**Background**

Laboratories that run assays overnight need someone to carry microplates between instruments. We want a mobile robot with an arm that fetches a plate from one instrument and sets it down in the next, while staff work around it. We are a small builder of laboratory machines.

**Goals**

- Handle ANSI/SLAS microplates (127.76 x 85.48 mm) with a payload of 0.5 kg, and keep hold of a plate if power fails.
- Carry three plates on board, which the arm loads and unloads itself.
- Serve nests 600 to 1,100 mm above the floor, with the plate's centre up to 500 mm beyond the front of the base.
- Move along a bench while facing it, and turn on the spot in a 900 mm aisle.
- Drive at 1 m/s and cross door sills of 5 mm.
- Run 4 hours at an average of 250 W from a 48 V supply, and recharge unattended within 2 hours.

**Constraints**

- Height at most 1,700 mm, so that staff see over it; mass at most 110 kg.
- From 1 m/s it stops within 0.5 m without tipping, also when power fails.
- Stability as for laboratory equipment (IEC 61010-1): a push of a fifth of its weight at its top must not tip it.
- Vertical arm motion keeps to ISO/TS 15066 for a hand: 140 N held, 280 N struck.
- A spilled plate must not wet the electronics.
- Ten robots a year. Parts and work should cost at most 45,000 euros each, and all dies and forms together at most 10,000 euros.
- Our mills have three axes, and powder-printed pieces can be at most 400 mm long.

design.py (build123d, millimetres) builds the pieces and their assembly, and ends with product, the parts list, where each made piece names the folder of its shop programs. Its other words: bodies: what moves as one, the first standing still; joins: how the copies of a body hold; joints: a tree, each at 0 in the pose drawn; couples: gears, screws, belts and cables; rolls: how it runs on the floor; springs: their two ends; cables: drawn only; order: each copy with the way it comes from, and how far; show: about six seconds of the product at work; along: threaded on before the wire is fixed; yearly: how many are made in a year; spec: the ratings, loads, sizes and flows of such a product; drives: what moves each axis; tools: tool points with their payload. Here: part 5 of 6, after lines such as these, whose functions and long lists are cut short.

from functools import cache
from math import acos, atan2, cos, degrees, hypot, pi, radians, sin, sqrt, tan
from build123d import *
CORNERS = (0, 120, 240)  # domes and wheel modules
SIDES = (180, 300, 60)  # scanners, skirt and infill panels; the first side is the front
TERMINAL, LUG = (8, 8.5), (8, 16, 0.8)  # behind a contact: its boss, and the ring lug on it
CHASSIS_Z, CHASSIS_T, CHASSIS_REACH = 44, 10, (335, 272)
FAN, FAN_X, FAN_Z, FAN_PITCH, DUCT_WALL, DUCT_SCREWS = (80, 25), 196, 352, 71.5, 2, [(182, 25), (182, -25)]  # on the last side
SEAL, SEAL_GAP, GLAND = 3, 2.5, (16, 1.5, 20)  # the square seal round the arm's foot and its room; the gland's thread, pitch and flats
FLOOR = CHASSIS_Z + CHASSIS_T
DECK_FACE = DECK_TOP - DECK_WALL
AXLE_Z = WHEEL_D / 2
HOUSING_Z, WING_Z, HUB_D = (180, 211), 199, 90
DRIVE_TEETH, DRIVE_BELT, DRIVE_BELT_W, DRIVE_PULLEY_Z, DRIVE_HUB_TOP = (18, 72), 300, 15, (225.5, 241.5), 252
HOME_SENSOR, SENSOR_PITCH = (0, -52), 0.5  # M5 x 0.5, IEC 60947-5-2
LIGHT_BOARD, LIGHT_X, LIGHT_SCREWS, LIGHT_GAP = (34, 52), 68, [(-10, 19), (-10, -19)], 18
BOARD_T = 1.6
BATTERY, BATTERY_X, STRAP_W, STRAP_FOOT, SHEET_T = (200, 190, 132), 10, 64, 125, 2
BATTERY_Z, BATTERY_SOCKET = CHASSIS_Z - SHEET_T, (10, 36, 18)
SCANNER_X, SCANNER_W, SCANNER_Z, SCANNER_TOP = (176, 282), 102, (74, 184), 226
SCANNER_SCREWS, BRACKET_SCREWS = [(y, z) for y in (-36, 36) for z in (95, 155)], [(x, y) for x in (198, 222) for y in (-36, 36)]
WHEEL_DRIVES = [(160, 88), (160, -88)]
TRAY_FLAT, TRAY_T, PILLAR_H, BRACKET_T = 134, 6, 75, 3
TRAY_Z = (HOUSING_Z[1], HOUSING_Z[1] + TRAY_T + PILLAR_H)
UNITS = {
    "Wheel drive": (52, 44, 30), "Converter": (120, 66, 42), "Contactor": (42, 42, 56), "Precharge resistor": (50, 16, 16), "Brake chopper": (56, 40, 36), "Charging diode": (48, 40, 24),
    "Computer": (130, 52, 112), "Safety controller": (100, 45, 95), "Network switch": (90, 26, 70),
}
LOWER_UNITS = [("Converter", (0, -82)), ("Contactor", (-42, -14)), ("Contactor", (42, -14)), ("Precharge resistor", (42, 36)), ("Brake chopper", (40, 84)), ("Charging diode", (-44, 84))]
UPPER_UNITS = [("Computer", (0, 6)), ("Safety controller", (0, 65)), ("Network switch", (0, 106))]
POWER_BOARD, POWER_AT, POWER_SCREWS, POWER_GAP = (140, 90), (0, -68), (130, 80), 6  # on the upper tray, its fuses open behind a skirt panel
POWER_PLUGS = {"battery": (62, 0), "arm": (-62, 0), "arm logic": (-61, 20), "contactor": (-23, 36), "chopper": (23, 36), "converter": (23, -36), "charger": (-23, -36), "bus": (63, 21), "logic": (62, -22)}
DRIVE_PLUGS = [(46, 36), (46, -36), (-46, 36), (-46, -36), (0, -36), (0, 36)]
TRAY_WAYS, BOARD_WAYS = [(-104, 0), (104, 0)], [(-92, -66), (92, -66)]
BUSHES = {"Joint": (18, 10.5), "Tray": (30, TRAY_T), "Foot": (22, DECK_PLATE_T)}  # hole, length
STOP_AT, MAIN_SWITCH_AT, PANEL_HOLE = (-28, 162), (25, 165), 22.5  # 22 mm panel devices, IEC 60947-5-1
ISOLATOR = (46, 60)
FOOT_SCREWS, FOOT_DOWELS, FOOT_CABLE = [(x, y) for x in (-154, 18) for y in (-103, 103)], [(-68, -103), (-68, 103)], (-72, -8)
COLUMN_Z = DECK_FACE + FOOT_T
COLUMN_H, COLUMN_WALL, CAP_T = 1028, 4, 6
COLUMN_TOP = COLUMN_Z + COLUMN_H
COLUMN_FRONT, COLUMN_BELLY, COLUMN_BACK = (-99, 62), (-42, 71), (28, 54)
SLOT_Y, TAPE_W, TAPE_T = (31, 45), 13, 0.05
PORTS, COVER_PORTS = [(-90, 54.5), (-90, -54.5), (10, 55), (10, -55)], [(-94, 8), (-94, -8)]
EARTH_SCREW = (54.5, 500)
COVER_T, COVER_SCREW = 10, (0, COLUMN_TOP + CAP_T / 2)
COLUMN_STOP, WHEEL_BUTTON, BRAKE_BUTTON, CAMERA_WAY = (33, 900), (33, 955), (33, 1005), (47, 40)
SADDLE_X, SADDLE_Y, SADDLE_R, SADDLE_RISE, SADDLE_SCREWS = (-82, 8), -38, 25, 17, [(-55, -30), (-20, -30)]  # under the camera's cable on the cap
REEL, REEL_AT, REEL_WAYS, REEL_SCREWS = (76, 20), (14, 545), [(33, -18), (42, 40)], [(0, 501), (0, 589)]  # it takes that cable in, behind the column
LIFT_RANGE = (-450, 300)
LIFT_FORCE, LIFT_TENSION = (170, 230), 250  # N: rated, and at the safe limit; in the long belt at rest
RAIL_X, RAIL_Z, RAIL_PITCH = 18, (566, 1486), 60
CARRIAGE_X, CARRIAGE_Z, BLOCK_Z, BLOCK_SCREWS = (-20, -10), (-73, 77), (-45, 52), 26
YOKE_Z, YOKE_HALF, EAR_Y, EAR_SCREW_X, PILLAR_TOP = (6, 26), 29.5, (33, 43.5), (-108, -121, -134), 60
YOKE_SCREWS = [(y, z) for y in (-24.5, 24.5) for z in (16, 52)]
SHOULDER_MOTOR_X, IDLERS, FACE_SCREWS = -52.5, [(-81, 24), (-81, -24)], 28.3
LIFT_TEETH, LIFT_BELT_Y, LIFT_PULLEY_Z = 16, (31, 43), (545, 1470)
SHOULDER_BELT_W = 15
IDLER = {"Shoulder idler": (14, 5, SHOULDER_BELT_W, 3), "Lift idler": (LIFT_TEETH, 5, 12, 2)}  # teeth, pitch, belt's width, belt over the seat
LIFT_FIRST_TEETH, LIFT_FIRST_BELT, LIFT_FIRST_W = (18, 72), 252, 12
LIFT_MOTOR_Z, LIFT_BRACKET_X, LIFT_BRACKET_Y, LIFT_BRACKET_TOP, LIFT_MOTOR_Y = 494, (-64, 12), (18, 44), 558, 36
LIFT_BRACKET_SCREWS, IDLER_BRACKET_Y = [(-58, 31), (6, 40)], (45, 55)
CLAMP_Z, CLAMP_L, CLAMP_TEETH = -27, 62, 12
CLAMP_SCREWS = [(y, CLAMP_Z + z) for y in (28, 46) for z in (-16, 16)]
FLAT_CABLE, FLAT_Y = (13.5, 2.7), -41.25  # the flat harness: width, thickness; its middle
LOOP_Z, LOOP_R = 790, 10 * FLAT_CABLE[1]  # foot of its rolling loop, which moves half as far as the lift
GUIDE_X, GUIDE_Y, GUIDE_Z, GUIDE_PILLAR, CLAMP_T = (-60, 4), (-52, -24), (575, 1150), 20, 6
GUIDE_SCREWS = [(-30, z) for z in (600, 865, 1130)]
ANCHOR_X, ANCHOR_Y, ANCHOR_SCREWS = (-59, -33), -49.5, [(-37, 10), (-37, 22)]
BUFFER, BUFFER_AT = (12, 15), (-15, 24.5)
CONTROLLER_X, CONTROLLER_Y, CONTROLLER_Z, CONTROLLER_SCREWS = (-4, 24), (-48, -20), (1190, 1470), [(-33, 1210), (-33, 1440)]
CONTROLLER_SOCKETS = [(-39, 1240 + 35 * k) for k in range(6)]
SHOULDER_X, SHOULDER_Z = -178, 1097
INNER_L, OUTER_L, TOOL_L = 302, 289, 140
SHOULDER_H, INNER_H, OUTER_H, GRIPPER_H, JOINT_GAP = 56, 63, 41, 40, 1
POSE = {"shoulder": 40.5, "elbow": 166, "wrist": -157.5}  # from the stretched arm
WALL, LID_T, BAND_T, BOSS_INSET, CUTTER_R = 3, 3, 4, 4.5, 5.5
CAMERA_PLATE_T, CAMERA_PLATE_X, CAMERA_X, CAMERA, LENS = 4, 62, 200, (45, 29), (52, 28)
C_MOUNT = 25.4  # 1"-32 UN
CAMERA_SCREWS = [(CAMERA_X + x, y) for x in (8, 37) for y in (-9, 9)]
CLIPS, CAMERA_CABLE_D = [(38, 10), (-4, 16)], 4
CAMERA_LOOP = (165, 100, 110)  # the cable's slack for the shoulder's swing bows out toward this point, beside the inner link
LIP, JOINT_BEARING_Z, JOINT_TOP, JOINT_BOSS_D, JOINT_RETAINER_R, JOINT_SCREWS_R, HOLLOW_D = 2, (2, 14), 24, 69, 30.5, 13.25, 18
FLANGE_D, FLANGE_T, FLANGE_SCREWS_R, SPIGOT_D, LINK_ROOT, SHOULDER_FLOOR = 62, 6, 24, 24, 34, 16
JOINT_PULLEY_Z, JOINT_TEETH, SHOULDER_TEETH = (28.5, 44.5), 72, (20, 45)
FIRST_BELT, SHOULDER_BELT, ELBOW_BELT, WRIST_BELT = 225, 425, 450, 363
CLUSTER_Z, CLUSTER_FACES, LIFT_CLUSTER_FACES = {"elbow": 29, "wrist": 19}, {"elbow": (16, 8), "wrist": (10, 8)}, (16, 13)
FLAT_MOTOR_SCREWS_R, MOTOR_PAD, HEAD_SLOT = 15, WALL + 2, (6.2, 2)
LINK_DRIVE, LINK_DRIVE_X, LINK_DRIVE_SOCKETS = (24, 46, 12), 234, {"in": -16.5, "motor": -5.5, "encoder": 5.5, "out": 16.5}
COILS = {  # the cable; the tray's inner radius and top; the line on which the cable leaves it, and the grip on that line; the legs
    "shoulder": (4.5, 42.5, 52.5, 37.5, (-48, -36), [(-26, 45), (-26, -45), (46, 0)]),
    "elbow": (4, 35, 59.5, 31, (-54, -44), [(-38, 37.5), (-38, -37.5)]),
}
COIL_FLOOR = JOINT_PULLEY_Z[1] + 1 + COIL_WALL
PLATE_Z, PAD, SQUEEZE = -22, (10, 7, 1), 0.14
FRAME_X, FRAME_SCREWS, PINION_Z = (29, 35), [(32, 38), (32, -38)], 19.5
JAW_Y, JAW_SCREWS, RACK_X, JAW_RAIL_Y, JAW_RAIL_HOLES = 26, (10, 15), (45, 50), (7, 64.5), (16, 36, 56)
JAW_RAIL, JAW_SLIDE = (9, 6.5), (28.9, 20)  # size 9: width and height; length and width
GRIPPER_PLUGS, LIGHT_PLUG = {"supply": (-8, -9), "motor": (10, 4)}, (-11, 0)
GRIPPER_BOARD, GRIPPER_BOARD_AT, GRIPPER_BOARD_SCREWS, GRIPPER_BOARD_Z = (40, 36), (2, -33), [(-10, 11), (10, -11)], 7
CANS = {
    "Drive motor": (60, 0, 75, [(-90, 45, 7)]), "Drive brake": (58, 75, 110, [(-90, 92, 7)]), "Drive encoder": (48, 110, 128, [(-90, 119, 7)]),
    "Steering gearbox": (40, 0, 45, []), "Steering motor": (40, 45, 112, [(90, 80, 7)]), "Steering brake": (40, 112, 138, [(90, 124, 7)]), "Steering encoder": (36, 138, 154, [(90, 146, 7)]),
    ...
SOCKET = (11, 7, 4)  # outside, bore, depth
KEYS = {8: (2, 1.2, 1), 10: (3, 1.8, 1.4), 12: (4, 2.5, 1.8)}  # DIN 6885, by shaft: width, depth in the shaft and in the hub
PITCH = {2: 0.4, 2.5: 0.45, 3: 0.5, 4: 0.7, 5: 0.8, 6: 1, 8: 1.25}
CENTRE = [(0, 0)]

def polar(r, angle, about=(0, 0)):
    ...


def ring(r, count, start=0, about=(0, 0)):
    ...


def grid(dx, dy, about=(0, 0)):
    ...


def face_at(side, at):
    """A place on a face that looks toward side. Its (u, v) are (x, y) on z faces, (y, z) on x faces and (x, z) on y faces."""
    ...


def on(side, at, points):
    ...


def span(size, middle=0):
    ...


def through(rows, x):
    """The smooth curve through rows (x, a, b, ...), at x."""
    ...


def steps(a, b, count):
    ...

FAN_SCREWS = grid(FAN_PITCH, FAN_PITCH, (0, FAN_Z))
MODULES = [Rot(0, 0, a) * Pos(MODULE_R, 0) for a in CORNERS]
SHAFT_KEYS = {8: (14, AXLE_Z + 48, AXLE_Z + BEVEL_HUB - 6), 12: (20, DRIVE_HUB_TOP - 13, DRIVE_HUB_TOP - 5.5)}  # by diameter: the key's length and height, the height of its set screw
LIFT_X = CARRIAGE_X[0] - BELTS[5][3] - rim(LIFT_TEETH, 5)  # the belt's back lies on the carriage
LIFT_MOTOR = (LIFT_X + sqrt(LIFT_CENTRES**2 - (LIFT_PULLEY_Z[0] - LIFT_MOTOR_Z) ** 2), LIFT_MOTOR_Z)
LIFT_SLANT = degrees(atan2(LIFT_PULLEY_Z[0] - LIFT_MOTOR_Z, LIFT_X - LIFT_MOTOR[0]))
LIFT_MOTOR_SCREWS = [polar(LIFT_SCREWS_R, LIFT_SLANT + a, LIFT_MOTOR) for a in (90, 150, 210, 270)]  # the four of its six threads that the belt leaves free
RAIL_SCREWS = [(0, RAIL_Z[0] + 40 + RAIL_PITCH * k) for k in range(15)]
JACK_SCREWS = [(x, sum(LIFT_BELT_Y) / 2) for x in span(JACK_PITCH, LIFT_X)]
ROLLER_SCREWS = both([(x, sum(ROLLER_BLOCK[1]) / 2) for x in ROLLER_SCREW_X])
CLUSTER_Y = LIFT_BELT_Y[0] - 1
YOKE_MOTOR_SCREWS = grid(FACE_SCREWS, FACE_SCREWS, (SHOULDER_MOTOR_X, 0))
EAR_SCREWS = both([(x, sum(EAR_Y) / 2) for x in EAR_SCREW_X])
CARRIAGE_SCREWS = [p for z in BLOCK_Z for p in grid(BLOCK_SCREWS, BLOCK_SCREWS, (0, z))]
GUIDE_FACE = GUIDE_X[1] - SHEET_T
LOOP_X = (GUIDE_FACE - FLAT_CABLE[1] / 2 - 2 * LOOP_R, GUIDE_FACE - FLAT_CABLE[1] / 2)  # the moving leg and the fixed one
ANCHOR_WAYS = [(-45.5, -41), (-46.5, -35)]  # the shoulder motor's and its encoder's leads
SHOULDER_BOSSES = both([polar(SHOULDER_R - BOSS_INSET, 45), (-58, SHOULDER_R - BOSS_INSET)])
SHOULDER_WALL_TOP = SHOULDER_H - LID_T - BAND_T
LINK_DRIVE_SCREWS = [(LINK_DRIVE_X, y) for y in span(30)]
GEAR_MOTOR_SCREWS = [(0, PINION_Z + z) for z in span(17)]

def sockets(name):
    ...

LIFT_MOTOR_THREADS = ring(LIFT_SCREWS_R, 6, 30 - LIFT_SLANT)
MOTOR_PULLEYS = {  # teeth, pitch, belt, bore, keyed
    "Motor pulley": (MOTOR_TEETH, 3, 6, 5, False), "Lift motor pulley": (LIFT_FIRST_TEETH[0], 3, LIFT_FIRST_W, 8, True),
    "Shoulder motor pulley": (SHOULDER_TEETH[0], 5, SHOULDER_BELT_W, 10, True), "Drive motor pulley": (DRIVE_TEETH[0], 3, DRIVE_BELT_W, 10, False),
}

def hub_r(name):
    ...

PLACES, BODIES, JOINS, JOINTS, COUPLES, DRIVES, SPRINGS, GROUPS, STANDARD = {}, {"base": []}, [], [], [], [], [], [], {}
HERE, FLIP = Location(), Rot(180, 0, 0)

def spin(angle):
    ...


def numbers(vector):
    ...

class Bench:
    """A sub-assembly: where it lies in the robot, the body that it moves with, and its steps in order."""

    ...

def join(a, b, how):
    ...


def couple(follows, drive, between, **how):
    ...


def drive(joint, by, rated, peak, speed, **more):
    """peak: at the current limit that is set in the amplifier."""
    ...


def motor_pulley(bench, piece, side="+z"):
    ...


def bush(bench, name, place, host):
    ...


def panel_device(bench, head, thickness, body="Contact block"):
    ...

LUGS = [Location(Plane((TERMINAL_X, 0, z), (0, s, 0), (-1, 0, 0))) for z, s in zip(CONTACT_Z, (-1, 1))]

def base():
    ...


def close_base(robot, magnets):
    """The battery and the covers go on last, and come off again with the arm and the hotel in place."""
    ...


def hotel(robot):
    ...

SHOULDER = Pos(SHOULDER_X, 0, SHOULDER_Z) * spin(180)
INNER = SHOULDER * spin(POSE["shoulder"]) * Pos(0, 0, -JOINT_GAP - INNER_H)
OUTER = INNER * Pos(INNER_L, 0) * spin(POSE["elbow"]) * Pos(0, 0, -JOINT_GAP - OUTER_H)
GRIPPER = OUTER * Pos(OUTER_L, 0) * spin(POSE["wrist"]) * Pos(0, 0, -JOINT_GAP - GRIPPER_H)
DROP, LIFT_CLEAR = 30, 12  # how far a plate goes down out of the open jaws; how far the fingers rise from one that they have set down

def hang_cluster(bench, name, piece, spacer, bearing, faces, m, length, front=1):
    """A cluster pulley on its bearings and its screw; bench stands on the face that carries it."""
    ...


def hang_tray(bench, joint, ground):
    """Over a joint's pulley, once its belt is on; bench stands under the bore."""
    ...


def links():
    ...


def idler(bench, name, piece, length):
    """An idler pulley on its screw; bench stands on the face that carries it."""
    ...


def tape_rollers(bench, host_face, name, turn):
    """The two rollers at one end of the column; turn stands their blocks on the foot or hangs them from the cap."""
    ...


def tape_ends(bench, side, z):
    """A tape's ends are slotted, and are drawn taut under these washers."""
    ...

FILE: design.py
def arm():
    shoulder, shoulder_pulley = links()
    carriage = Bench("carriage", Pos(0, 0, SHOULDER_Z), "carriage")
    carriage.put("Carriage plate")
    yoke = carriage.put("Carriage yoke", HERE, "-x")
    carriage.screws("Button", 5, 20, "+x", CARRIAGE_X[1], YOKE_SCREWS)
    carriage.unit([("Lift rail", Pos(0, 0, -SHOULDER_Z), "base")] + [("Lift block", Pos(0, 0, z), None) for z in BLOCK_Z], "+x")
    carriage.screws("Cap", 4, 10, "-x", CARRIAGE_X[0] + 4.5, CARRIAGE_SCREWS)
    carriage.put("Harness anchor", HERE, "-y")
    carriage.screws("Cap", 3, 16, "-y", ANCHOR_Y + 10, ANCHOR_SCREWS, 10)
    rollers = [idler(carriage.at(Pos(*p, YOKE_Z[1])), f"shoulder idler {k + 1}", "Shoulder idler", 30) for k, p in enumerate(IDLERS)]

    foot = Bench("foot")
    plate = foot.put("Foot")
    bush(foot, "Foot", Pos(*FOOT_CABLE, COLUMN_Z), plate)
    for pin in foot.several("Dowel 3x20", [Pos(*p, DECK_FACE) for p in COVER_PORTS], travel=20):
        join(pin, plate, "press")
    gear = foot.aside("lift drive")
    bracket = gear.put("Lift bracket")
    toward_y = lambda x, y, z: Pos(x, y, z) * Rot(-90, 0, 0)
    motor = gear.at(toward_y(LIFT_MOTOR[0], LIFT_MOTOR_Y, LIFT_MOTOR[1])).aside("lift motor")
    parts = motor.unit([(part, HERE, None) for part in ("Lift motor", "Lift brake", "Lift encoder")] + [("Lift rotor", HERE, "lift rotor")])
    first_y = CLUSTER_Y + LIFT_CLUSTER_FACES[0] + 0.5
    lift_small = motor_pulley(motor.at(Pos(0, 0, first_y - LIFT_MOTOR_Y), "lift rotor"), "Lift motor pulley")
    gear.take(motor, "-y")
    motor.joint("lift rotor", "base")
    cluster_ = hang_cluster(gear.at(toward_y(LIFT_X, CLUSTER_Y, LIFT_PULLEY_Z[0])), "lift cluster", "Lift cluster", "Lift spacer", "Lift", LIFT_CLUSTER_FACES, 6, 35, front=2)
    couple("lift rotor", "lift cluster", [lift_small, cluster_], belt=gear.wind("Lift motor belt", toward_y(LIFT_X, first_y, LIFT_PULLEY_Z[0]) * spin(-LIFT_SLANT)))
    gear.screws("Cap", 4, 10, "+y", LIFT_BRACKET_Y[1] - 4.2, LIFT_MOTOR_SCREWS, 20)  # tightened with the belt drawn taut
    join(gear.put("Buffer", Pos(*BUFFER_AT, LIFT_BRACKET_TOP)), bracket, "glue")
    foot.take(gear)
    foot.screws("Countersunk", 4, 20, "-z", DECK_FACE, LIFT_BRACKET_SCREWS)
    tape_rollers(foot, COLUMN_Z, "lower", HERE)
    foot.screws("Countersunk", 3, 20, "-z", DECK_FACE, ROLLER_SCREWS)
    drive("lift", [parts[0], parts[-1]], *LIFT_FORCE, 500, brake=True)  # 0.6 N m x 4 on a pitch radius of 12.7 mm; the brake gives 200 N, twice the arm's weight

    cap = Bench("cap")
    top = cap.put("Column cap", Pos(0, 0, COLUMN_TOP))
    hanger = cap.aside("lift idler")
    hanger.put("Idler bracket")
    roller = idler(hanger.at(Pos(LIFT_X, IDLER_BRACKET_Y[0], LIFT_PULLEY_Z[1]) * Rot(90, 0, 0)), "lift idler", "Lift idler", 25)
    cap.take(hanger, "-z", 20)
    cap.screws("Countersunk", 4, 20, "+z", COLUMN_TOP + CAP_T, JACK_SCREWS)
    tape_rollers(cap, COLUMN_TOP, "upper", FLIP)
    cap.screws("Countersunk", 3, 12, "+z", COLUMN_TOP + CAP_T, ROLLER_SCREWS)
    join(cap.put("Buffer", Pos(BUFFER_AT[0], -BUFFER_AT[1], COLUMN_TOP) * FLIP, "-z"), top, "glue")

    column = Bench("arm")
    column.put("Column")
    for device, at in (("Stop button", COLUMN_STOP), ("Brake button", WHEEL_BUTTON), ("Brake button", BRAKE_BUTTON)):
        panel_device(column.at(face_at("+x", COLUMN_BACK[0])(*at)), device, COLUMN_WALL)
    column.screws("Button", 4, 6, "-x", COLUMN_FRONT[0], [EARTH_SCREW])
    column.several("Guide pillar", on("+x", GUIDE_X[1], GUIDE_SCREWS), "-x", 20)
    column.screws("Countersunk", 4, 12, "+x", COLUMN_BACK[0], GUIDE_SCREWS)
    column.put("Harness guide", travel=COLUMN_H)
    column.put("Harness clamp", HERE, "-x", 20)
    column.screws("Button", 4, 8, "-x", GUIDE_FACE, GUIDE_SCREWS[:-1])
    column.screws("Countersunk", 4, 16, "-x", GUIDE_FACE - CLAMP_T, GUIDE_SCREWS[-1:])
    column.take(carriage, travel=950)
    column.screws("Countersunk", 5, 16, "+x", COLUMN_BACK[0], RAIL_SCREWS)
    column.take(foot, "-z", 130)
    column.screws("Countersunk", 6, 25, "-z", DECK_FACE, PORTS)
    column.take(cap, travel=50)
    column.screws("Button", 6, 20, "+z", COLUMN_TOP + CAP_T, PORTS)

    # the rest goes in, and comes out again, through the open mouth
    column.steps.append({"put": [column.copy("Arm controller")], "path": [[-55, 0, 0], [0, -sum(CONTROLLER_Y) / 2, 0], [-90, 0, 0]]})
    column.screws("Countersunk", 4, 10, "+x", COLUMN_BACK[0], CONTROLLER_SCREWS)
    lift_belt = column.wind("Lift belt", Pos(0, LIFT_BELT_Y[1]) * Rot(90, 0, 0), "threaded")  # open, drawn closed
    moving = column.at(Pos(0, 0, SHOULDER_Z), "carriage")
    clamp = moving.copy("Belt clamp", Location(Plane((CARRIAGE_X[0], sum(LIFT_BELT_Y) / 2, CLAMP_Z), (0, 0, -1), (1, 0, 0))))
    column.steps.append({"put": [clamp], "path": [[-8, 0, 0], [0, -sum(LIFT_BELT_Y) / 2, 0], [-90, 0, 0]]})
    moving.screws("Cap", 3, 16, "+x", CARRIAGE_X[1], CLAMP_SCREWS)
    motor = moving.at(Pos(SHOULDER_MOTOR_X, 0, YOKE_Z[0])).aside("shoulder motor")
    parts = [motor.copy(part) for part in ("Shoulder gearbox", "Shoulder motor", "Shoulder encoder")] + [motor.copy("Shoulder rotor", spin(180), "shoulder rotor")]
    column.steps.append({"put": parts, "path": [[0, 0, -50], [-90, 0, 0]]})
    moving.screws("Cap", 4, 16, "+z", YOKE_Z[0] + 10, YOKE_MOTOR_SCREWS, 36)
    belt_z = JOINT_PULLEY_Z[0] + 0.5
    small = motor_pulley(moving.at(Pos(SHOULDER_MOTOR_X, 0, belt_z + SHOULDER_BELT_W) * Rot(0, 180, 0), "shoulder rotor"), "Shoulder motor pulley", "-z")
    motor.joint("shoulder rotor", "carriage")
    drive("shoulder", [parts[0], parts[-1]], 8.1, 15, 360)  # 0.6 N m x 7 x 2.25
    column.take(shoulder, "-x", 80)
    moving.screws("Cap", 4, 20, "+z", YOKE_Z[1] - 5, EAR_SCREWS)
    belt = moving.wind("Shoulder belt", Pos(0, 0, belt_z))
    couple("shoulder rotor", "shoulder", [small, shoulder_pulley], belt=belt)
    for k, wheel in enumerate(rollers):
        couple(f"shoulder idler {k + 1}", "shoulder", [wheel, shoulder_pulley], belt=belt)
    head = column.at(SHOULDER, "carriage")
    hang_tray(head, "shoulder", SHOULDER_FLOOR)
    head.put("Light band", Pos(0, 0, SHOULDER_WALL_TOP))
    lid_ = head.put("Shoulder lid", Pos(0, 0, SHOULDER_H - LID_T))
    head.screws("Countersunk", 3, 12, "+z", SHOULDER_H, SHOULDER_BOSSES)
    for clip in head.several("Cable clip", [Pos(*p, SHOULDER_H) for p in CLIPS]):
        join(clip, lid_, "glue")
    for k, s in enumerate((1, -1)):
        tape = column.wind("Slot tape", Pos(0, s * sum(SLOT_Y) / 2), "threaded")
        couple(f"lower roller {k + 1}", "lift", [f"Tape roller-{k + 1}", yoke], belt=tape)
        couple(f"upper roller {2 - k}", "lift", [f"Tape roller-{4 - k}", lid_], belt=tape)
    tape_ends(moving, "-z", YOKE_Z[0])
    tape_ends(moving, "+z", SHOULDER_H)
    column.put("Front cover", travel=COLUMN_H + 20)
    column.screws("Button", 3, 16, "-x", COLUMN_FRONT[0], [COVER_SCREW])
    column.put("Cable saddle", Pos(0, 0, COLUMN_TOP + CAP_T), travel=20)
    column.screws("Countersunk", 3, 8, "+z", COLUMN_TOP + CAP_T + 3, SADDLE_SCREWS)
    column.put("Cable reel", HERE, "+x", 30)
    column.screws("Button", 4, 8, "+x", COLUMN_BACK[0] + 3, REEL_SCREWS)
    column.at(Pos(RAIL_X - 8, 0, SHOULDER_Z)).joint("lift", "base", "slide", moves="carriage", range=list(LIFT_RANGE))
    couple("lift cluster", "lift", [cluster_, clamp], belt=lift_belt)
    couple("lift idler", "lift cluster", [roller, cluster_], belt=lift_belt)
    return column


ROBOT, WHEELS, CATCHES = base()
hotel(ROBOT)
ROBOT.take(arm(), travel=320)
ROBOT.screws("Cap", 6, 16, "+z", COLUMN_Z - 6.5, FOOT_SCREWS, 20)
close_base(ROBOT, CATCHES)
HELD = ROBOT.at(GRIPPER * Pos(TOOL_L, 0, PLATE_Z), "plate")
HELD.put("Blue microplate", HERE, "-z", DROP)
HELD.joint("plate", "gripper", "slide", "-z", range=[0, DROP], comes_out=True, holds_by=["Finger pad-1", "Blue microplate-1"])


# ================================================================ what it is made of
def threads(m, side, at, points, depth, male=False, pitch=None):
    return [{"male": male, "d": m, "pitch": pitch or PITCH[m], "from": numbers(p.position), "to": numbers((p * Pos(0, 0, -depth)).position)} for p in on(side, at, points)]


ALU, SHEET_ALU, STEEL, GEAR_STEEL, STAINLESS = "aluminium 6061-T6", "aluminium 5052-H32", "steel C45", "alloy steel 42CrMo4", "stainless steel 304"
WHITE, SILVER, BLACK, BLACKENED = "#eeeef2 paint", "aluminium", "black anodised aluminium", "blackened steel"
MADE = {
    (ALU, WHITE): "Foot, Column cap, Shoulder housing, Shoulder lid, Inner link, Inner lid, Outer link, Outer lid, Gripper body, Gripper lid",
    ("aluminium 6063-T6", WHITE): "Column, Front cover",
    ("mild steel S235", "black paint"): "Chassis plate",
    (ALU, BLACK): "Deck post, Module housing, Motor plate, Motor spacer, Steering retainer, Fork crown, Fork cheek, Gear case, Camera plate",
    (ALU, SILVER): "Deck plate, Wheel hub, Drive pulley, Lift bracket, Idler bracket, Lift cluster, Carriage plate, Belt clamp, Carriage yoke, Shoulder pulley, Elbow pulley, "
    "Elbow cluster, Wrist cluster, Tension block, Wrist pulley, Gripper frame, Finger mount, Roller block",
    (SHEET_ALU, "black paint"): "Battery tray, Battery strap, Scanner bracket, Lower tray, Upper tray, Harness guide",
    (STEEL, BLACKENED): "Module standoff, Steering spacer, Spindle, Gear sleeve, Axle, Joint shaft, Joint spacer, Wrist shaft, Lift spacer, Elbow spacer, Wrist spacer, Jaw rack, Jaw pinion",
    (GEAR_STEEL, BLACKENED): "Drive shaft, Steering gear, Pinion",
    (STAINLESS, "stainless steel"): "Joint retainer, Wrist retainer, Slip ring bridge",
    ("stainless steel 420", "stainless steel"): "Finger",
    ("spring steel", "steel"): "Jaw spring",
    ("copper", "gold"): "Charging contact",
    ("PA12", "#4b4a48 paint"): "Bumper left, Bumper right",
    ("PA12", "#1c1b1c paint"): "Infill panel, Contact panel, Gear guard",
    ("PA12", "#f2f2f2 plastic"): "Dome, Skirt rail, Harness clamp, Harness anchor, Fan duct, Shoulder tray, Elbow tray, Cable saddle",
    ("acetal (POM)", "#f2f2f2 plastic"): "Tape roller",
    ("felt", "#c8c4b8 felt"): "Felt ring",
    ("PA12", "#d6f5dc plastic"): "Diffuser",
    ("PA12", "#e8e8ec paint"): "Flap left, Flap right",
    ("ABS", "#e8e8ec plastic"): "Skirt panel, Vent panel",
    ("ABS", "#a3a2a4 plastic"): "Deck cover",
    ("ABS", "#8b8c90 plastic"): "Hotel base, Hotel shelf, Hotel lid, Hotel side",
    ("ABS", "black plastic"): "Hotel foot",
    ("acrylic", "#3a3d48 plastic"): "Light band",
    ("rubber NBR", "black rubber"): "Finger pad",
    ("rubber EPDM", "#a3a2a4 rubber"): "Foot seal",
    ("FR4", "green plastic"): "Power board, Light board, Gripper board",
}
PIECES = {name: {"folder": name.lower().replace(" ", "_"), "material": material, "finish": finish} for (material, finish), names in MADE.items() for name in names.split(", ")}
PIECES["Column"]["inside"] = "#202022 paint"
PIECES.update(STANDARD)


def buy(name, material, finish, parts, **more):
    """parts: each piece of the unit with its grams."""
    for piece, grams in parts.items():
        PIECES[piece] = {"bought": name, "material": material, "finish": finish, "grams": grams, **more}


for kind, name in (("Shaft", 6901), ("Pinion", 6001), ("Cluster", 685), ("Lift", 696)):
    PIECES.update({f"{kind} bearing {ring_} ring": {"bought": f"BEARING {name}"} for ring_ in ("inner", "outer")})
PIECES.update({f"Dowel {size}": {"bought": f"ISO2338 {size}"} for size in ("6x20", "6x16", "3x20", "2.5x8")})
PIECES.update({"Washer 3": {"bought": "ISO7089 M3"}, "Tapping screw 2.9x9.5": {"bought": "TAPPING 2.9x9.5"}})
buy("sealed ball bearing 61909-2RS, 45 x 68 x 12", "steel", "steel", {"Steering bearing inner ring": 48, "Steering bearing outer ring": 82})
buy("sealed angular contact ball bearing 71907 AC-2RZ, 35 x 55 x 10, 25 degrees, C0 7.8 kN, in pairs back to back", "steel", "steel", {"Joint bearing inner ring": 29, "Joint bearing outer ring": 46})
buy("sealed angular contact ball bearing 71805 AC-2RZ, 25 x 37 x 7, 25 degrees, C0 3.3 kN, in matched pairs back to back", "steel", "steel", {"Wrist bearing inner ring": 8, "Wrist bearing outer ring": 13})
buy("sealed double-row angular contact ball bearing 3202-2RS, 15 x 35 x 15.9", "steel", "steel", {"Wheel bearing inner ring": 22, "Wheel bearing outer ring": 44})
for length in (6, 15, 18):
    buy(f"spacer sleeve 6 x 3.2 x {length}", "aluminium", SILVER, {f"Spacer 3x{length}": 0.06 * length})
buy("hexagon pillar M4 x 75, male and female", "brass", "nickel", {"Tray pillar": 36}, threads=threads(4, "+z", PILLAR_H, CENTRE, 10) + threads(4, "+z", 0, CENTRE, 6, True))
buy("hexagon pillar M4 x 20, threaded through", "brass", "nickel", {"Guide pillar": 5}, threads=threads(4, "+z", GUIDE_PILLAR, CENTRE, GUIDE_PILLAR))
buy("ring lug DIN 46234, M4, 2.5 mm2", "copper", "nickel", {"Ring lug": 1})
buy("polyurethane sleeve 9 x 4, 90 Shore A, for a 6 mm pin", "rubber", "black rubber", {"Stop sleeve": 0.2})
for d, (length, *_) in SHAFT_KEYS.items():
    buy(f"parallel key DIN 6885 A {KEYS[d][0]} x {KEYS[d][0]} x {length}", "steel", "steel", {f"Key {KEYS[d][0]}x{length}": round(0.0076 * KEYS[d][0] ** 2 * length, 1)})
buy("deep pot magnet 13 x 18 with M4 thread, neodymium, 60 N", "steel", "zinc steel", {"Magnet": 17}, threads=threads(4, "+z", 0, CENTRE, 7))
buy("steel keeper disc 12 x 2", "steel", "zinc steel", {"Keeper": 1.8})
buy("stretch-on polyurethane tyre 160 x 34 with inner rib, 92 Shore A", "rubber", "#303030 rubber", {"Tread": 160})
buy("straight bevel pinion, module 1.5, 15 teeth, hardened steel, bore 8 with keyway", "steel", BLACKENED, {"Bevel pinion": 42}, threads=threads(4, "+x", 9, [(0, SHAFT_KEYS[8][2] - AXLE_Z)], 5))
buy("straight bevel gear, module 1.5, 60 teeth, hardened steel, ring type with spigot and four holes", "steel", BLACKENED, {"Bevel gear": 330})
buy("brushless servo motor 48 V 200 W, 0.64 N m, with 24 V spring-applied brake of 0.25 N m, latching hand release and encoder", "steel", "black paint", {"Drive motor": 1130, "Drive brake": 400, "Drive encoder": 90, "Drive rotor": 27})
buy("brushless servo motor 48 V 100 W, 0.32 N m, with 10:1 planetary gearbox, 24 V spring-applied brake of 0.25 N m, latching hand release and encoder", "steel", "black paint", {"Steering gearbox": 380, "Steering motor": 480, "Steering brake": 190, "Steering encoder": 60, "Steering rotor": 30})
buy("brushless servo motor 48 V 100 W, 0.6 N m, with keyed shaft, 24 V power-off brake of 0.64 N m and absolute encoder", "steel", "black paint", {"Lift motor": 730, "Lift brake": 260, "Lift encoder": 50, "Lift rotor": 15})
buy("brushless servo motor 48 V 100 W, 0.6 N m, with 7:1 planetary gearbox for 800 N of belt pull, and absolute encoder", "steel", "black paint", {"Shoulder gearbox": 300, "Shoulder motor": 630, "Shoulder encoder": 50, "Shoulder rotor": 37})
buy("flat brushless servo motor 48 V 50 W, 0.22 N m, with absolute encoder", "steel", "black paint", {"Elbow motor": 360, "Elbow rotor": 5})
buy("flat brushless servo motor 48 V 30 W, 0.14 N m, with absolute encoder", "steel", "black paint", {"Wrist motor": 170, "Wrist rotor": 4})
buy("DC servo motor 24 V 6 W with 64:1 planetary gearbox and encoder, 0.6 N m", "steel", "steel", {"Gripper motor": 92, "Gripper rotor": 3})
for piece, points in (("Lift motor", LIFT_MOTOR_THREADS), ("Shoulder gearbox", grid(FACE_SCREWS, FACE_SCREWS))):
    PIECES[piece]["threads"] = threads(4, "+z", 0, points, 8)
for piece in ("Elbow motor", "Wrist motor"):
    PIECES[piece]["threads"] = threads(3, "-z", -CANS[piece][2], ring(FLAT_MOTOR_SCREWS_R, 3), 6)
PIECES["Gripper motor"]["threads"] = threads(2, "+z", 0, [(0, z - PINION_Z) for _, z in GEAR_MOTOR_SCREWS], 4)
for piece, (teeth, pitch, width, bore, key) in MOTOR_PULLEYS.items():
    buy(f"timing pulley HTD {pitch}M, {teeth} teeth, for a {width} mm belt, bore {bore}" + " with keyway" * key, "aluminium", SILVER, {piece: round(0.014 * pitch * teeth * width)}, threads=threads(3, "+x", hub_r(piece), [(0, -3.7)], 4))
for piece, name, grams in (("Motor belt", f"{FIRST_BELT}-3M-6", 4), ("Lift motor belt", f"{LIFT_FIRST_BELT}-3M-{LIFT_FIRST_W}", 8), ("Elbow belt", f"{ELBOW_BELT}-3M-15", 17), ("Wrist belt", f"{WRIST_BELT}-3M-9", 8), ("Drive belt", f"{DRIVE_BELT}-3M-{DRIVE_BELT_W}", 11), ("Shoulder belt", f"{SHOULDER_BELT}-5M-{SHOULDER_BELT_W}", 25), ("Lift belt", "5M-12, steel cord, good for 750 N, open, 1930 long", 90)):
    buy(f"high-performance toothed belt HTD {name}", "rubber", "black rubber", {piece: grams})
for piece, (teeth, pitch, width, _) in IDLER.items():
    buy(f"flanged idler pulley HTD {pitch}M, {teeth} teeth, for a {width} mm belt, on ball bearings, bore 5", "aluminium", SILVER, {piece: 3 * pitch, f"{piece} sleeve": 6})
buy("linear guide size 15: profile rail 920 long, tapped from below, with two ball blocks", "steel", "steel", {"Lift rail": 1360, "Lift block": 180})
buy("miniature linear guide size 9: rail 57.5 long, tapped from below, with ball slide", "steel", "steel", {"Jaw rail": 22, "Jaw slide": 16})
PIECES["Lift rail"]["threads"] = threads(5, "+x", RAIL_X, RAIL_SCREWS, 8)
PIECES["Lift block"]["threads"] = threads(4, "-x", CARRIAGE_X[1], grid(BLOCK_SCREWS, BLOCK_SCREWS), 6)
PIECES["Jaw rail"]["threads"] = threads(3, "-z", 0, [(x, 0) for x in JAW_RAIL_HOLES], JAW_RAIL[1])
PIECES["Jaw slide"]["threads"] = threads(3, "+z", RACK_X[0] - FRAME_X[1], grid(*JAW_SCREWS), 3)
buy("self-adhesive polyurethane buffer 12 x 15, 90 Shore A", "rubber", "black rubber", {"Buffer": 1.7})
for m in (4, 5):
    buy(f"O-ring {m} x 3, EPDM, 70 Shore A", "rubber", "black rubber", {f"Seal ring {m}x3": 0.2})
buy("large washer ISO 7093 M5", "stainless steel", "stainless steel", {"Large washer 5": 1.5})
buy("grooved pin with neck, DIN 1469 C 2.5 x 12", "steel", "steel", {"Spring pin": 0.45})
for name, (d, length) in BUSHES.items():
    buy(f"barbed nylon cable bush for a hole of {d}, {length:g} long", "PA6", "black plastic", {f"{name} bush": 1})
buy("capsule slip ring 12.4 mm with flange, 6 ways of 2 A", "plastic", "black plastic", {"Slip ring": 8, "Slip ring rotor": 2})
buy("motion controller 48 V with two servo amplifiers of 8 A peak and a fused RS-485 servo bus for further ones, separate 24 V logic supply, two-channel safe stop, safely limited torque and speed, dynamic braking, brake output and release input, a 24 V output that the safe stop cuts, and Ethernet", "aluminium", SILVER, {"Arm controller": 620}, threads=threads(4, "+x", CONTROLLER_X[1], CONTROLLER_SCREWS, 8))
buy("miniature RS-485 servo drive 48 V, 2 A, 4 A peak, with separate 24 V logic supply, two-channel safe stop, safely limited speed and looped-through bus socket", "aluminium", SILVER, {"Link drive": 30}, threads=threads(3, "-z", 0, LINK_DRIVE_SCREWS, 6))
buy("fan 24 V 3 W, 80 x 80 x 25, 70 m3/h, with finger guard, frame tapped M4", "plastic", "black plastic", {"Fan": 90}, threads=threads(4, "+x", FAN_X, FAN_SCREWS, FAN[1]))
buy("ball castor, 25.4 mm ball, M8 stud, 1300 N", "steel", BLACKENED, {"Castor body": 150, "Castor ball": 67})
PIECES["Castor body"]["threads"] = threads(8, "+z", FLOOR - 0.5, CENTRE, CHASSIS_T - 0.5, True)
buy("split cable gland M16 x 1.5 with sealing washer, IP68, for a 4 mm cable with its plug on", "PA6", "black plastic", {"Cable gland": 7}, threads=threads(GLAND[0], "+z", 0, CENTRE, 12, True, GLAND[1]))
buy("spring cable reel with USB cable, 1 m of travel, 2 N, no ratchet", "plastic", "#e8e8ec plastic", {"Cable reel": 130})
buy("slot cover tape of stainless spring steel, 13 x 0.05, 2045 long, with slotted ends", "stainless steel", "stainless steel", {"Slot tape": 10.5}, flexible=True)
buy("lithium-ion battery 48 V 25 Ah, 60 A, with protection board, thermistor and 40 A fuse", "plastic", "#1d222c plastic", {"Battery": 9500})
buy("safety laser scanner 24 V 8 W, 270 degrees, with two safety outputs and range data over Ethernet", "plastic", "#e8b820 plastic", {"Scanner": 1000, "Scanner hood": 200})
PIECES["Scanner"]["threads"], PIECES["Scanner hood"]["finish"] = threads(5, "-x", SCANNER_X[0], SCANNER_SCREWS, 10), "black plastic"
for piece, name, finish, grams in (
    ("Wheel drive", "CAN servo drive 48 V, 10 A, 20 A peak, with separate 24 V logic supply, 24 V inputs and outputs, brake output and release input, and two-channel safe stop", "black paint", 160),
    ("Converter", "isolated DC converter 48 V to 24 V, 240 W", SILVER, 650),
    ("Contactor", "safety contactor 48 V 80 A, coil 24 V, with mirror contact", "black plastic", 260),
    ("Precharge resistor", "wire-wound resistor in an aluminium case, 47 ohms 50 W", SILVER, 35),
    ("Charging diode", "ideal diode module 80 V 30 A", SILVER, 70),
    ("Brake chopper", "braking chopper with resistor, 56 V 100 W", SILVER, 220),
    ("Computer", "fanless computer 24 V 60 W with CAN and WLAN", "dark grey paint", 1300),
    ("Safety controller", "two-channel safety controller 24 V 6 W", "#e8b820 plastic", 350),
    ("Network switch", "Ethernet switch 24 V 4 W, 8 ports", "dark grey paint", 260),
):
    buy(name, "aluminium", finish, {piece: grams})
buy("inductive proximity sensor M5 x 0.5, 24 V", "steel", "steel", {"Home sensor": 3}, threads=threads(5, "+z", 0, CENTRE, 25, True, SENSOR_PITCH))
buy("sensor lock nut M5 x 0.5", "steel", "steel", {"Sensor nut": 0.7}, threads=threads(5, "+z", 2.7, CENTRE, 2.7, pitch=SENSOR_PITCH))
buy("emergency stop head 22 mm, 40 mm mushroom, with panel gasket, IP65", "plastic", "red plastic", {"Stop button": 25}, threads=threads(22, "+z", 0, CENTRE, 12, True, 1))
buy("handle 22 mm for a battery isolator, with panel gasket, IP65", "plastic", "black plastic", {"Main switch": 20}, threads=threads(22, "+z", 0, CENTRE, 12, True, 1))
buy("guarded push button head 22 mm", "plastic", "black plastic", {"Brake button": 15}, threads=threads(22, "+z", 0, CENTRE, 12, True, 1))
buy("two-pole contact block 24 V 6 A with ring nut, for 22 mm heads", "plastic", "black plastic", {"Contact block": 22}, threads=threads(22, "+z", 0, CENTRE, 12, False, 1))
buy("two-pole battery isolator 60 V 63 A with ring nut, for a 22 mm handle", "plastic", "black plastic", {"Isolator": 130}, threads=threads(22, "+z", 0, CENTRE, 12, False, 1))
buy("USB camera 5 V 2 W, 29 mm, with C-mount lens", "aluminium", "black paint", {"Camera": 50, "Camera mount": 20, "Lens": 70})
PIECES["Camera"]["threads"] = threads(3, "-z", 0, CAMERA_SCREWS[:2], 5)

PIECES["Camera mount"].update(finish="#b8c4bc paint", threads=threads(3, "-z", 0, CAMERA_SCREWS[2:], 5) + threads(C_MOUNT, "+x", CAMERA_X + CAMERA[0], [(0, CAMERA[1] / 2)], 4, pitch=0.794))
PIECES["Lens"]["threads"] = threads(C_MOUNT, "+z", 0, CENTRE, 3, True, 0.794)
buy("self-adhesive cable clamp for a 4 mm cable", "plastic", "black plastic", {"Cable clip": 1})
for colour, finish in (("Blue", "#58a8d8 plastic"), ("Clear", "#a8c4c0 plastic"), ("White", "#dcdcdc plastic"), ("Black", "black plastic")):
    buy("96-well microplate, ANSI/SLAS", "PS", finish, {f"{colour} microplate": 60}, prop=True)


# ================================================================ cables
# 48 V, 40 A: battery (fuse and protection inside) - first pole of the main switch - power board.
#   The charging contacts (54.6 V, 15 A) join it there, through the charging diode, the switch's second pole and a 20 A fuse: switched on, the robot takes
#   1000 Wh in 1.4 hours; switched off, it is dead on its dock too. On the board, circuits that mustn't be swapped have plugs of different makes.
# 48 V drives, 30 A: power board - two contactors in series - power board - braking chopper, six wheel drives (10 A fuse each) and the arm controller (15 A).
#   The second contactor closes 0.5 s after the first, when the resistor across it has charged the drives.
# 24 V, 10 A (8 A used), which no stop cuts: converter - computer, safety controller and, through a 7.5 A fuse on the power board, the logic of all drives
#   with their encoders, brakes, homing sensors and lights. The safety controller feeds the scanners, the network switch, the fan and the contactors' coils.
# Wheel module: one drive runs the drive motor (9 A peak), its brake and encoder, and feeds the light board; the other runs the steering motor (5 A peak),
#   its brake and encoder, and the homing sensor. Each drive's cable carries 48 V, 24 V, CAN, both stop channels and the brake release from the power board.
# Arm: the controller has a 48 V cable, a cable with 24 V and both stop channels, and Ethernet. It runs the lift motor, its brake and encoder. A flat harness
#   rolls to the carriage and is broken out there to the shoulder motor and encoder (5 A peak each) and to the arm's bus, which is fused with 4 A.
# The arm's bus has eight cores: 48 V and 0 V (0.34 mm2 up to the inner link, then 0.25), and in 0.14 mm2 the logic's 24 V, the gripper's 24 V, RS-485 and both stop
#   channels. It is coiled over each hollow shaft, and loops through a link drive in each link, which runs the elbow motor (2 A peak) or the wrist motor (1.3 A)
#   and its encoder. Five cores go on through the slip ring to the gripper board, which runs the gripper motor (limited to 0.3 A) from the gripper's 24 V.
# Both stop buttons and the three scanners are two-channel inputs of the safety controller. Its two stop channels make all drives brake, the base at
#   1.5 m/s2, which is also the limit set for driving (sideways, in curves, it is 0.2, and on a radius under 1 m the speed is held to 0.3 m/s), and then cut their torque and the gripper's 24 V; the brakes fall in, the arm's motors are shorted, and the
#   jaws' springs keep the plate. After a scanner's stop the robot goes on by itself. A stop button also opens both contactors, whose mirror contacts are read back.
# The lift keeps to ISO/TS 15066 for a hand (140 N held, 280 N struck) by the controller's safe limits. Upward its 230 N leave 135 over the arm's weight. Downward
#   it has no torque at all, so that only the weight presses, 100 N; within 150 of the deck, the hotel or a taught bench it goes at 150 mm/s, which strikes with 270 N.
# While they are held, the column's upper brake button frees the lift and the lower one the wheels, also after a stop. With no power at all the steering is locked
#   and the wheels' brakes give 150 N, which with 25 N of drag stop the robot at 1.9 m/s2. To move it then, the skirt is taken off and the six hand releases are thrown: it rolls with 25 N.
# Data: the scanners send their ranges, and the arm controller takes its orders, over Ethernet through the network switch; the computer's CAN goes by way of the safety controller.
# The camera takes 5 V, 0.5 A from the computer. Its cable slides over the saddle on the cap, and a spring reel behind the column pays out the lift's stroke and takes it back.
CABLES = []


def via(bench, *points):
    return [(bench.body, Vector(bench.point(*p))) for p in points]


def cable(d, corners, finish="black rubber", r=None):
    """A cable along straight runs, each corner rounded to r."""
    ways = [(b[1] - a[1]).normalized() for a, b in zip(corners, corners[1:])]
    points = [(*corners[0], ways[0])]
    for (body, corner), before, after in zip(corners[1:], ways, ways[1:]):
        lead = max((r or 3.3 * d) * tan(radians(before.get_angle(after) / 2)), 1)
        points += [(body, corner - before * lead, before), (body, corner + after * lead, after)]
    points.append((*corners[-1], ways[-1]))
    CABLES.append({"d": d, "finish": finish, "through": [[body, numbers(at), numbers(way)] for body, at, way in points]})


def socket(unit, side, across=0, along=0, which=0):
    """The floor of a socket on a box of the two trays."""
    at, z = [(at, z) for units, z in zip((LOWER_UNITS, UPPER_UNITS), TRAY_Z) for name, at in units if name == unit][which]
    return at[0] + side * UNITS[unit][0] / 4 + along, at[1] + across, z + TRAY_T + UNITS[unit][2] - 6


def into(piece, lead, body="base", copy=0, which=0):
    """The way into a motor's socket, from lead in front of it."""
    return via(Bench("", PLACES[piece][copy] * sockets(piece)[which], body), (0, 0, lead), (0, 0, -SOCKET[2]))


def terminal(at, dx=0, dy=0):
    """A plug on the power board."""
    return POWER_AT[0] + at[0] + dx, POWER_AT[1] + at[1] + dy, TRAY_Z[1] + TRAY_T + POWER_GAP + BOARD_T + 9


def over(point, z):
    return point[0], point[1], z


def bridge(d, start, end, z, *between, **more):
    """From one socket up to the height z, across, and down into another."""
    cable(d, via(ROBOT, start, *(over(p, z) for p in (start, *between, end)), end), **more)


def drop(d, start, top, way, low, end, *between, **more):
    """From a socket on the upper tray, across at the height top, down through a way, and across at the height low into a socket on the lower tray."""
    cable(d, via(ROBOT, start, over(start, top), over(way, top), *(over(p, low) for p in (way, *between, end)), end), **more)


RED, YELLOW, BLUE, ORANGE = "red rubber", "yellow rubber", "#2f5fa8 rubber", "#d8722c rubber"


def power_cables():
    plug, (front, rear), (left, right) = POWER_PLUGS, TRAY_WAYS, BOARD_WAYS
    cell, top = BATTERY_X + (BATTERY[0] + BATTERY_SOCKET[0]) / 2, BATTERY_Z + BATTERY[2]
    rise = lambda y, z: [(cell, y, top - 16), (cell, y, top + 4), (rear[0], y, top + 24), (rear[0], y, z)]
    poles = [(*polar(ISOLATOR[0] / 4, a, MAIN_SWITCH_AT), DECK_FACE - ISOLATOR[1] + SOCKET[2]) for a in (180, 0, 90, 270)]
    minus, plus = terminal(plug["battery"], 0, 3.6), terminal(plug["battery"], 0, -3.6)
    cable(5, via(ROBOT, *rise(-2.6, 342), over(minus, 342), minus))
    cable(5, via(ROBOT, *rise(2.6, 362), (66, 100, 362), over(poles[1], 362), poles[1]), RED)
    cable(5, via(ROBOT, poles[0], over(poles[0], 350), (58, 124, 350), (84, 20, 350), (84, -30, 350), over(plus, 350), plus), RED)
    drop(4.5, terminal(plug["contactor"], 2.85), 348, polar(7, 60, left), 285, socket("Contactor", -1, -2.5), finish=RED)
    bridge(4.5, socket("Contactor", 1, -2.5), socket("Contactor", -1, -2.5, which=1), 286, finish=RED)
    drop(4.5, terminal(plug["contactor"], -2.85), 358, polar(7, 120, right), 285, socket("Contactor", 1, -2.5, which=1), finish=RED)
    for s in (1, -1):
        bridge(2, socket("Contactor", s, 3, -2, 1), socket("Precharge resistor", s), 279)
    drop(3, socket("Safety controller", -1, 3, -9), 403, polar(8, 60, front), 288, socket("Contactor", -1, 3))
    drop(3, socket("Safety controller", 1, 3, 10), 401, polar(8, 120, rear), 287, socket("Contactor", 1, 3, 3, 1))
    drop(4.5, terminal(plug["chopper"]), 366, polar(7, 60, right), 276, socket("Brake chopper", 1), (78, -10), (76, 50))
    drop(4.5, terminal(plug["converter"]), 340, polar(7, 240, right), 274, socket("Converter", 1))
    drop(4, terminal(plug["logic"]), 331, polar(7, 300, right), 269, socket("Converter", -1, 0, 9), (40, -100))
    drop(4, socket("Computer", -1, -2.5, -12), 424, polar(7, 180, left), 274, socket("Converter", -1, 2, -9))
    drop(4, socket("Safety controller", -1, -2.5, -9), 414, polar(8, 0, front), 269, socket("Converter", -1, 2, 0))
    for lug, s in zip(LUGS, (1, -1)):  # the lower contact is the positive one
        start = via(ROBOT.at(spin(SIDES[0]) * lug), (LUG[1] - 1, 0, 2.1), (30, 0, 2.1), (60, 0, 22), (62, 0, 70))
        lane = [(-124, s * 58, 150), (-120, s * 30, 192), (front[0] - 4, s * 6, 195)]
        end, z = (socket("Charging diode", -1), 262) if s > 0 else (terminal(plug["charger"], -3.6), 362)
        cable(3.5, start + via(ROBOT, *lane, over(lane[-1], z), over(end, z), end), RED if s > 0 else "black rubber")
    bridge(3.5, socket("Charging diode", 1), poles[2], 268, finish=RED)
    bridge(3.5, poles[3], terminal(plug["charger"], 3.6), 378, (-62, 128), (-80, 60), (-80, -40), finish=RED)


def base_cables():
    bridge(3, socket("Safety controller", -1, 3, -4.5), socket("Network switch", -1, 0, -7), 404)
    bridge(4, socket("Computer", -1, 0, 12), socket("Network switch", -1, 0, 7), 424, finish=BLUE)
    bridge(4, socket("Computer", 1, 0, -12), socket("Safety controller", 1, -2.5, -9), 421)
    bridge(4, socket("Safety controller", 1, -2.5, 9), terminal(POWER_PLUGS["bus"]), 406, (76, 36), (76, -20))
    stop = socket("Safety controller", -1, 3, 4)
    cable(3, via(ROBOT, (*STOP_AT, DECK_FACE - 26), (*STOP_AT, 408), over(stop, 408), stop), YELLOW)
    feed = socket("Safety controller", 1, 3, 6)
    cable(2.5, via(ROBOT.at(spin(SIDES[-1])), *((FAN_X - 20, y, z) for y, z in ((-FAN[0] / 2, FAN_Z + 30), (-52, FAN_Z + 30), (-52, 406)))) + via(ROBOT, over(feed, 406), feed))
    scanner_lanes = [[], [(85, -40), (85, 20)], []]  # round the computer
    for k, angle in enumerate(SIDES):
        side = ROBOT.at(spin(angle))
        for s, end, z, colour in ((-1, socket("Safety controller", 1, 2.5, 4.5 * k - 8), 416 + 8 * k, YELLOW), (1, socket("Network switch", 1, 0, 7 * k - 7), 412 + 8 * k, BLUE)):
            rising = via(side, (190, s * SCANNER_W / 2, 150), (190, s * 68, 150), (190, s * 68, 270), (125, s * 45, 345), (125, s * 45, z))
            cable(4, rising + via(ROBOT, *(over(p, z) for p in (*scanner_lanes[k], end)), end), colour, 12)
    drive_lanes = [(1, 0, [(84, -20), (84, 70)]), (1, 330, []), (0, 120, [(-84, -20), (-84, 66)]), (0, 0, [(-76, -20), (-70, 50)]), (0, 240, []), (1, 180, [(50, -116)])]
    for k, place in enumerate(MODULES):
        module = ROBOT.at(place)
        for s in (1, -1):
            box = ROBOT.at(spin(CORNERS[k] + 60 * s) * Pos(WHEEL_DRIVES[0][0], -s * WHEEL_DRIVES[0][1], FLOOR + UNITS["Wheel drive"][2] - 6))
            n = 2 * k + (s < 0) if k < 2 else 4 + (s > 0)
            which, bearing, lane = drive_lanes[n]
            start, way, z = terminal(DRIVE_PLUGS[n]), polar(6.5, bearing, BOARD_WAYS[which]), 336 + 6 * (n // 2) + 18 * (n > 3)
            across = via(ROBOT, start, over(start, z), over(way, z), *(over(p, 282) for p in (way, *lane)))
            cable(5, across + via(module, (-112, 99 * s, 282), (-112, 99 * s, 170)) + via(box, (-13, 0, 45), (-13, 0, 0)))
            for j, (d, piece) in enumerate(((5, "Drive motor"), (3, "Drive brake"), (3.5, "Drive encoder")) if s > 0 else ((4.5, "Steering motor"), (3, "Steering brake"), (3.5, "Steering encoder"))):
                end = into(piece, 67 + 6 * j - CANS[piece][0] / 2 - 7 - 2 * s, copy=k)
                below = ("base", Vector(end[0][1].X, end[0][1].Y, 170))
                cable(d, via(box, (9.1 + 4.3 * j, -2.4 * s, 0), (9.1 + 4.3 * j, -2.4 * s, 40)) + [below] + end, ORANGE if j == 0 else "black rubber")
            if s > 0:
                plug_at = (LIGHT_X + LIGHT_PLUG[0], 4, WING_Z - LIGHT_GAP + 2)
                start = via(module, plug_at, (56, 12, 188), (40, 44, 190), (0, 66, 190))
            else:
                start = via(module, (*HOME_SENSOR, HOUSING_Z[1] - 24), (*HOME_SENSOR, 178.5), (-20, -72, 178.5))
            cable(2.5, start + via(module, (-50, 88 * s, 170)) + via(box, (24, 8 * s, 50), (18, 3 * s, 24), (18, 3 * s, 0)))


def column_cables():
    def from_controller(k, x, y, z):
        """Out of a socket, and down to the height z behind the harness guide."""
        across, height = CONTROLLER_SOCKETS[k]
        return via(ROBOT, (CONTROLLER_X[0] + SOCKET[2], across, height), (x, across, height), (x, y, height - 50), (x, y, z))

    def through_foot(bearing, top, low, end):
        at = polar(5.8, bearing, FOOT_CABLE)
        return via(ROBOT, over(at, top), over(at, low), over(end, low), end)

    for k, (d, piece, lane, z) in enumerate(((3, "Lift encoder", (-11, -55), 556), (3, "Lift brake", (-11, -60), 545), (4, "Lift motor", (-17, -55.5), 550))):
        cable(d, from_controller(k, *lane, z) + into(piece, z - 12 * (k == 0) - LIFT_MOTOR_Z - CANS[piece][0] / 2))
    cable(4, from_controller(3, -17, -61.5, 537) + through_foot(20, 537, 420, socket("Network switch", -1, 0, 0)), BLUE)
    cable(4.5, from_controller(4, -24, -55.5, 543) + through_foot(190, 543, 400, terminal(POWER_PLUGS["arm logic"])), YELLOW)
    cable(6, from_controller(5, -27, -62, 530) + through_foot(265, 530, 416, terminal(POWER_PLUGS["arm"])), ORANGE, 18)
    (y, z), back = COLUMN_STOP, COLUMN_BACK[0] - COLUMN_WALL
    cable(3, via(ROBOT, (8, y, z - 14), (8, y, z - 30), (15, y + 5, z - 60), (15, 38, 548), (15, 4, 548)) + through_foot(80, 548, 416, socket("Safety controller", -1, -2.5, 9)), YELLOW)
    y, z = WHEEL_BUTTON
    cable(2.5, via(ROBOT, (back - 5, y - 14, z), (back - 5, 13, z - 6), (back - 5, 13, 542), (8, 8, 542)) + through_foot(130, 542, 412, socket("Safety controller", -1, -2.5, 2)))
    (y, z), top, port = BRAKE_BUTTON, COLUMN_TOP - 3, (CONTROLLER_X[0] + 6, sum(CONTROLLER_Y) / 2, CONTROLLER_Z[1] - SOCKET[2])
    cable(2.5, via(ROBOT, (back - 6, y, z + 14), (back - 6, y + 4, z + 40), (back - 6, y + 4, top), (-3, 16, top), (-3, -12, top), over(port, top), port))

    carriage, (width, thick) = Bench("", Pos(0, 0, SHOULDER_Z), "carriage"), FLAT_CABLE
    for y in steps(*span(width - thick, FLAT_Y), 4):
        loop = via(ROBOT, (LOOP_X[1], y, CONTROLLER_Z[0] + SOCKET[2]), (LOOP_X[1], y, LOOP_Z), (LOOP_X[0], y, LOOP_Z))
        cable(thick, loop + via(carriage, (LOOP_X[0], y, YOKE_Z[0] + 8)), r=LOOP_R - 0.1)
    for d, piece, lead, way in ((4, "Shoulder motor", 13.5, ANCHOR_WAYS[0]), (3, "Shoulder encoder", 13, ANCHOR_WAYS[1])):
        end = into(piece, lead, "carriage")
        lane = [("carriage", Vector(end[0][1].X, end[0][1].Y, SHOULDER_Z - 30))] * (d == 3)
        cable(d, via(carriage, over(way, YOKE_Z[0] + 8), over(way, -6)) + lane + end)


def coil(bench, joint, turns, radii, top):
    """From a hollow shaft out into the tray and on through its grip. The turns are moulded to their shape, and the joint's turning bends them as if to a radius of 25 diameters or more."""
    d, _, _, lane, grip, _ = COILS[joint]
    z, count, start = COIL_FLOOR + d / 2 + 0.1, round(10 * turns), bench.at(spin(36 - 360 * turns))
    entry = via(start, (-3.5, -4, JOINT_TOP), (-3.5, -4, top or z), (18.5, -4, top or z), (26.5, 10.7, top or z))
    rows = list(zip(steps(0, count, len(radii) - 1), radii))
    winding = via(start, *((*polar(through(rows, k)[0], 54 + 36 * k), z + ((top or z) - z) * (1 - k / count)) for k in range(count)))
    return entry + winding + via(bench, (4, lane, z), (grip[0] - 2, lane, z))


def arm_cables():
    carriage, shoulder, inner, outer, hand = Bench("", Pos(0, 0, SHOULDER_Z), "carriage"), Bench("", SHOULDER, "carriage"), Bench("", INNER, "inner link"), Bench("", OUTER, "outer link"), Bench("", GRIPPER, "gripper")
    face, level = LINK_DRIVE_X - LINK_DRIVE[0] / 2, WALL + LINK_DRIVE[2] / 2
    plug = lambda link_, which, lead: via(link_, *((x, LINK_DRIVE_SOCKETS[which], level) for x in (face - lead, face + SOCKET[2])))
    lead = via(carriage, (-47, -38, YOKE_Z[0] + 8), (-47, -38, 56), (-68, -25, 54), (-88, -40.5, 47), (-104, -41, 45.5))
    cable(COILS["shoulder"][0], lead + coil(shoulder, "shoulder", 1.8, (30, 34.5, 39), None)[::-1] + via(inner, (0, 0, INNER_H - 2), (0, 0, 38), (42, 0, 38), (68, -34, 26), (108, -37, level), (165, -32, level)) + plug(inner, "in", 22), r=13.5)
    lead = plug(inner, "out", 26)[::-1] + via(inner, (face - 26, COILS["elbow"][3], COIL_FLOOR + 2.1))
    cable(COILS["elbow"][0], lead + coil(inner.at(Pos(INNER_L, 0)), "elbow", 2.2, (28, 24, 24, 24, 29), 58.5)[::-1] + via(outer, (0, 0, OUTER_H - 2), (0, 0, 14), (44, 0, 14), (74, -29, 7), (100, -33, 7), (170, -30, 7)) + plug(outer, "in", 20), r=12)
    for link_, piece, lead in ((inner, "Elbow motor", 9), (outer, "Wrist motor", 12)):
        for which, (name, s) in enumerate((("motor", -1), ("encoder", 1))):
            cable(3, into(piece, lead, link_.body, which=which)[::-1] + via(link_, (140, 26 * s, 14), (168, 26 * s, 13)) + plug(link_, name, 30))
    cable(3, plug(outer, "out", 14)[::-1] + via(outer, (face - 14, 21, 34.5), (250, 0, 36), (OUTER_L - 11, 0, 36)))
    supply, motor = ((GRIPPER_BOARD_AT[0] + u, GRIPPER_BOARD_AT[1] + v, GRIPPER_BOARD_Z + BOARD_T + 4) for u, v in GRIPPER_PLUGS.values())
    cable(1.8, via(hand, (0, 0, GRIPPER_H - 2), (0, 0, 32), (-14, -22, 32), over(supply, 32), supply))
    cable(2, via(hand, motor, over(motor, PINION_Z)) + into("Gripper motor", 0, "gripper")[1:])

    eye, port = INNER_H + CAMERA_PLATE_T + 8, socket("Computer", 1, 0, 2)
    crest, (inlet, tail) = COLUMN_TOP + CAP_T + SADDLE_RISE, REEL_WAYS
    cable(CAMERA_CABLE_D, via(inner, (CAMERA_X - 14, 0, eye), (155, 0, eye), CAMERA_LOOP) + via(shoulder, (66, 10, SHOULDER_H + 5), (26, 10, SHOULDER_H + 5), (8, 16, SHOULDER_H + 5), (-28, 16, SHOULDER_H + 5))
          + via(ROBOT, (-141, -19, 1230), (-134, SADDLE_Y, 1400), (SADDLE_X[0] - 0.76 * SADDLE_R, SADDLE_Y, crest), (SADDLE_X[1] + SADDLE_R, SADDLE_Y, crest), (inlet[0], SADDLE_Y, crest - 60), over(inlet, 900), over(inlet, REEL_AT[1])), "#2c2a40 rubber", SADDLE_R)
    cable(CAMERA_CABLE_D, via(ROBOT, over(tail, REEL_AT[1]), over(tail, 502), (*CAMERA_WAY, 480), (*CAMERA_WAY, 420), over(port, 420), port), "#2c2a40 rubber")


power_cables()
base_cables()
column_cables()
arm_cables()


def reaching(tool, hand):
    """The arm's angles that bring the plate to tool, with the elbow bent to the left (1) or the right (-1)."""
    wrist = (tool * Pos(-TOOL_L, 0)).position - SHOULDER.position
    elbow = hand * acos((wrist.X**2 + wrist.Y**2 - INNER_L**2 - OUTER_L**2) / (2 * INNER_L * OUTER_L)) % (2 * pi)
    shoulder = degrees(atan2(-wrist.Y, -wrist.X) - atan2(OUTER_L * sin(elbow), INNER_L + OUTER_L * cos(elbow)))
    angles = {"shoulder": shoulder, "elbow": degrees(elbow), "wrist": (tool.orientation.Z - shoulder - degrees(elbow)) % 360 - 180}
    return {joint: round(angle - POSE[joint], 2) for joint, angle in angles.items()}
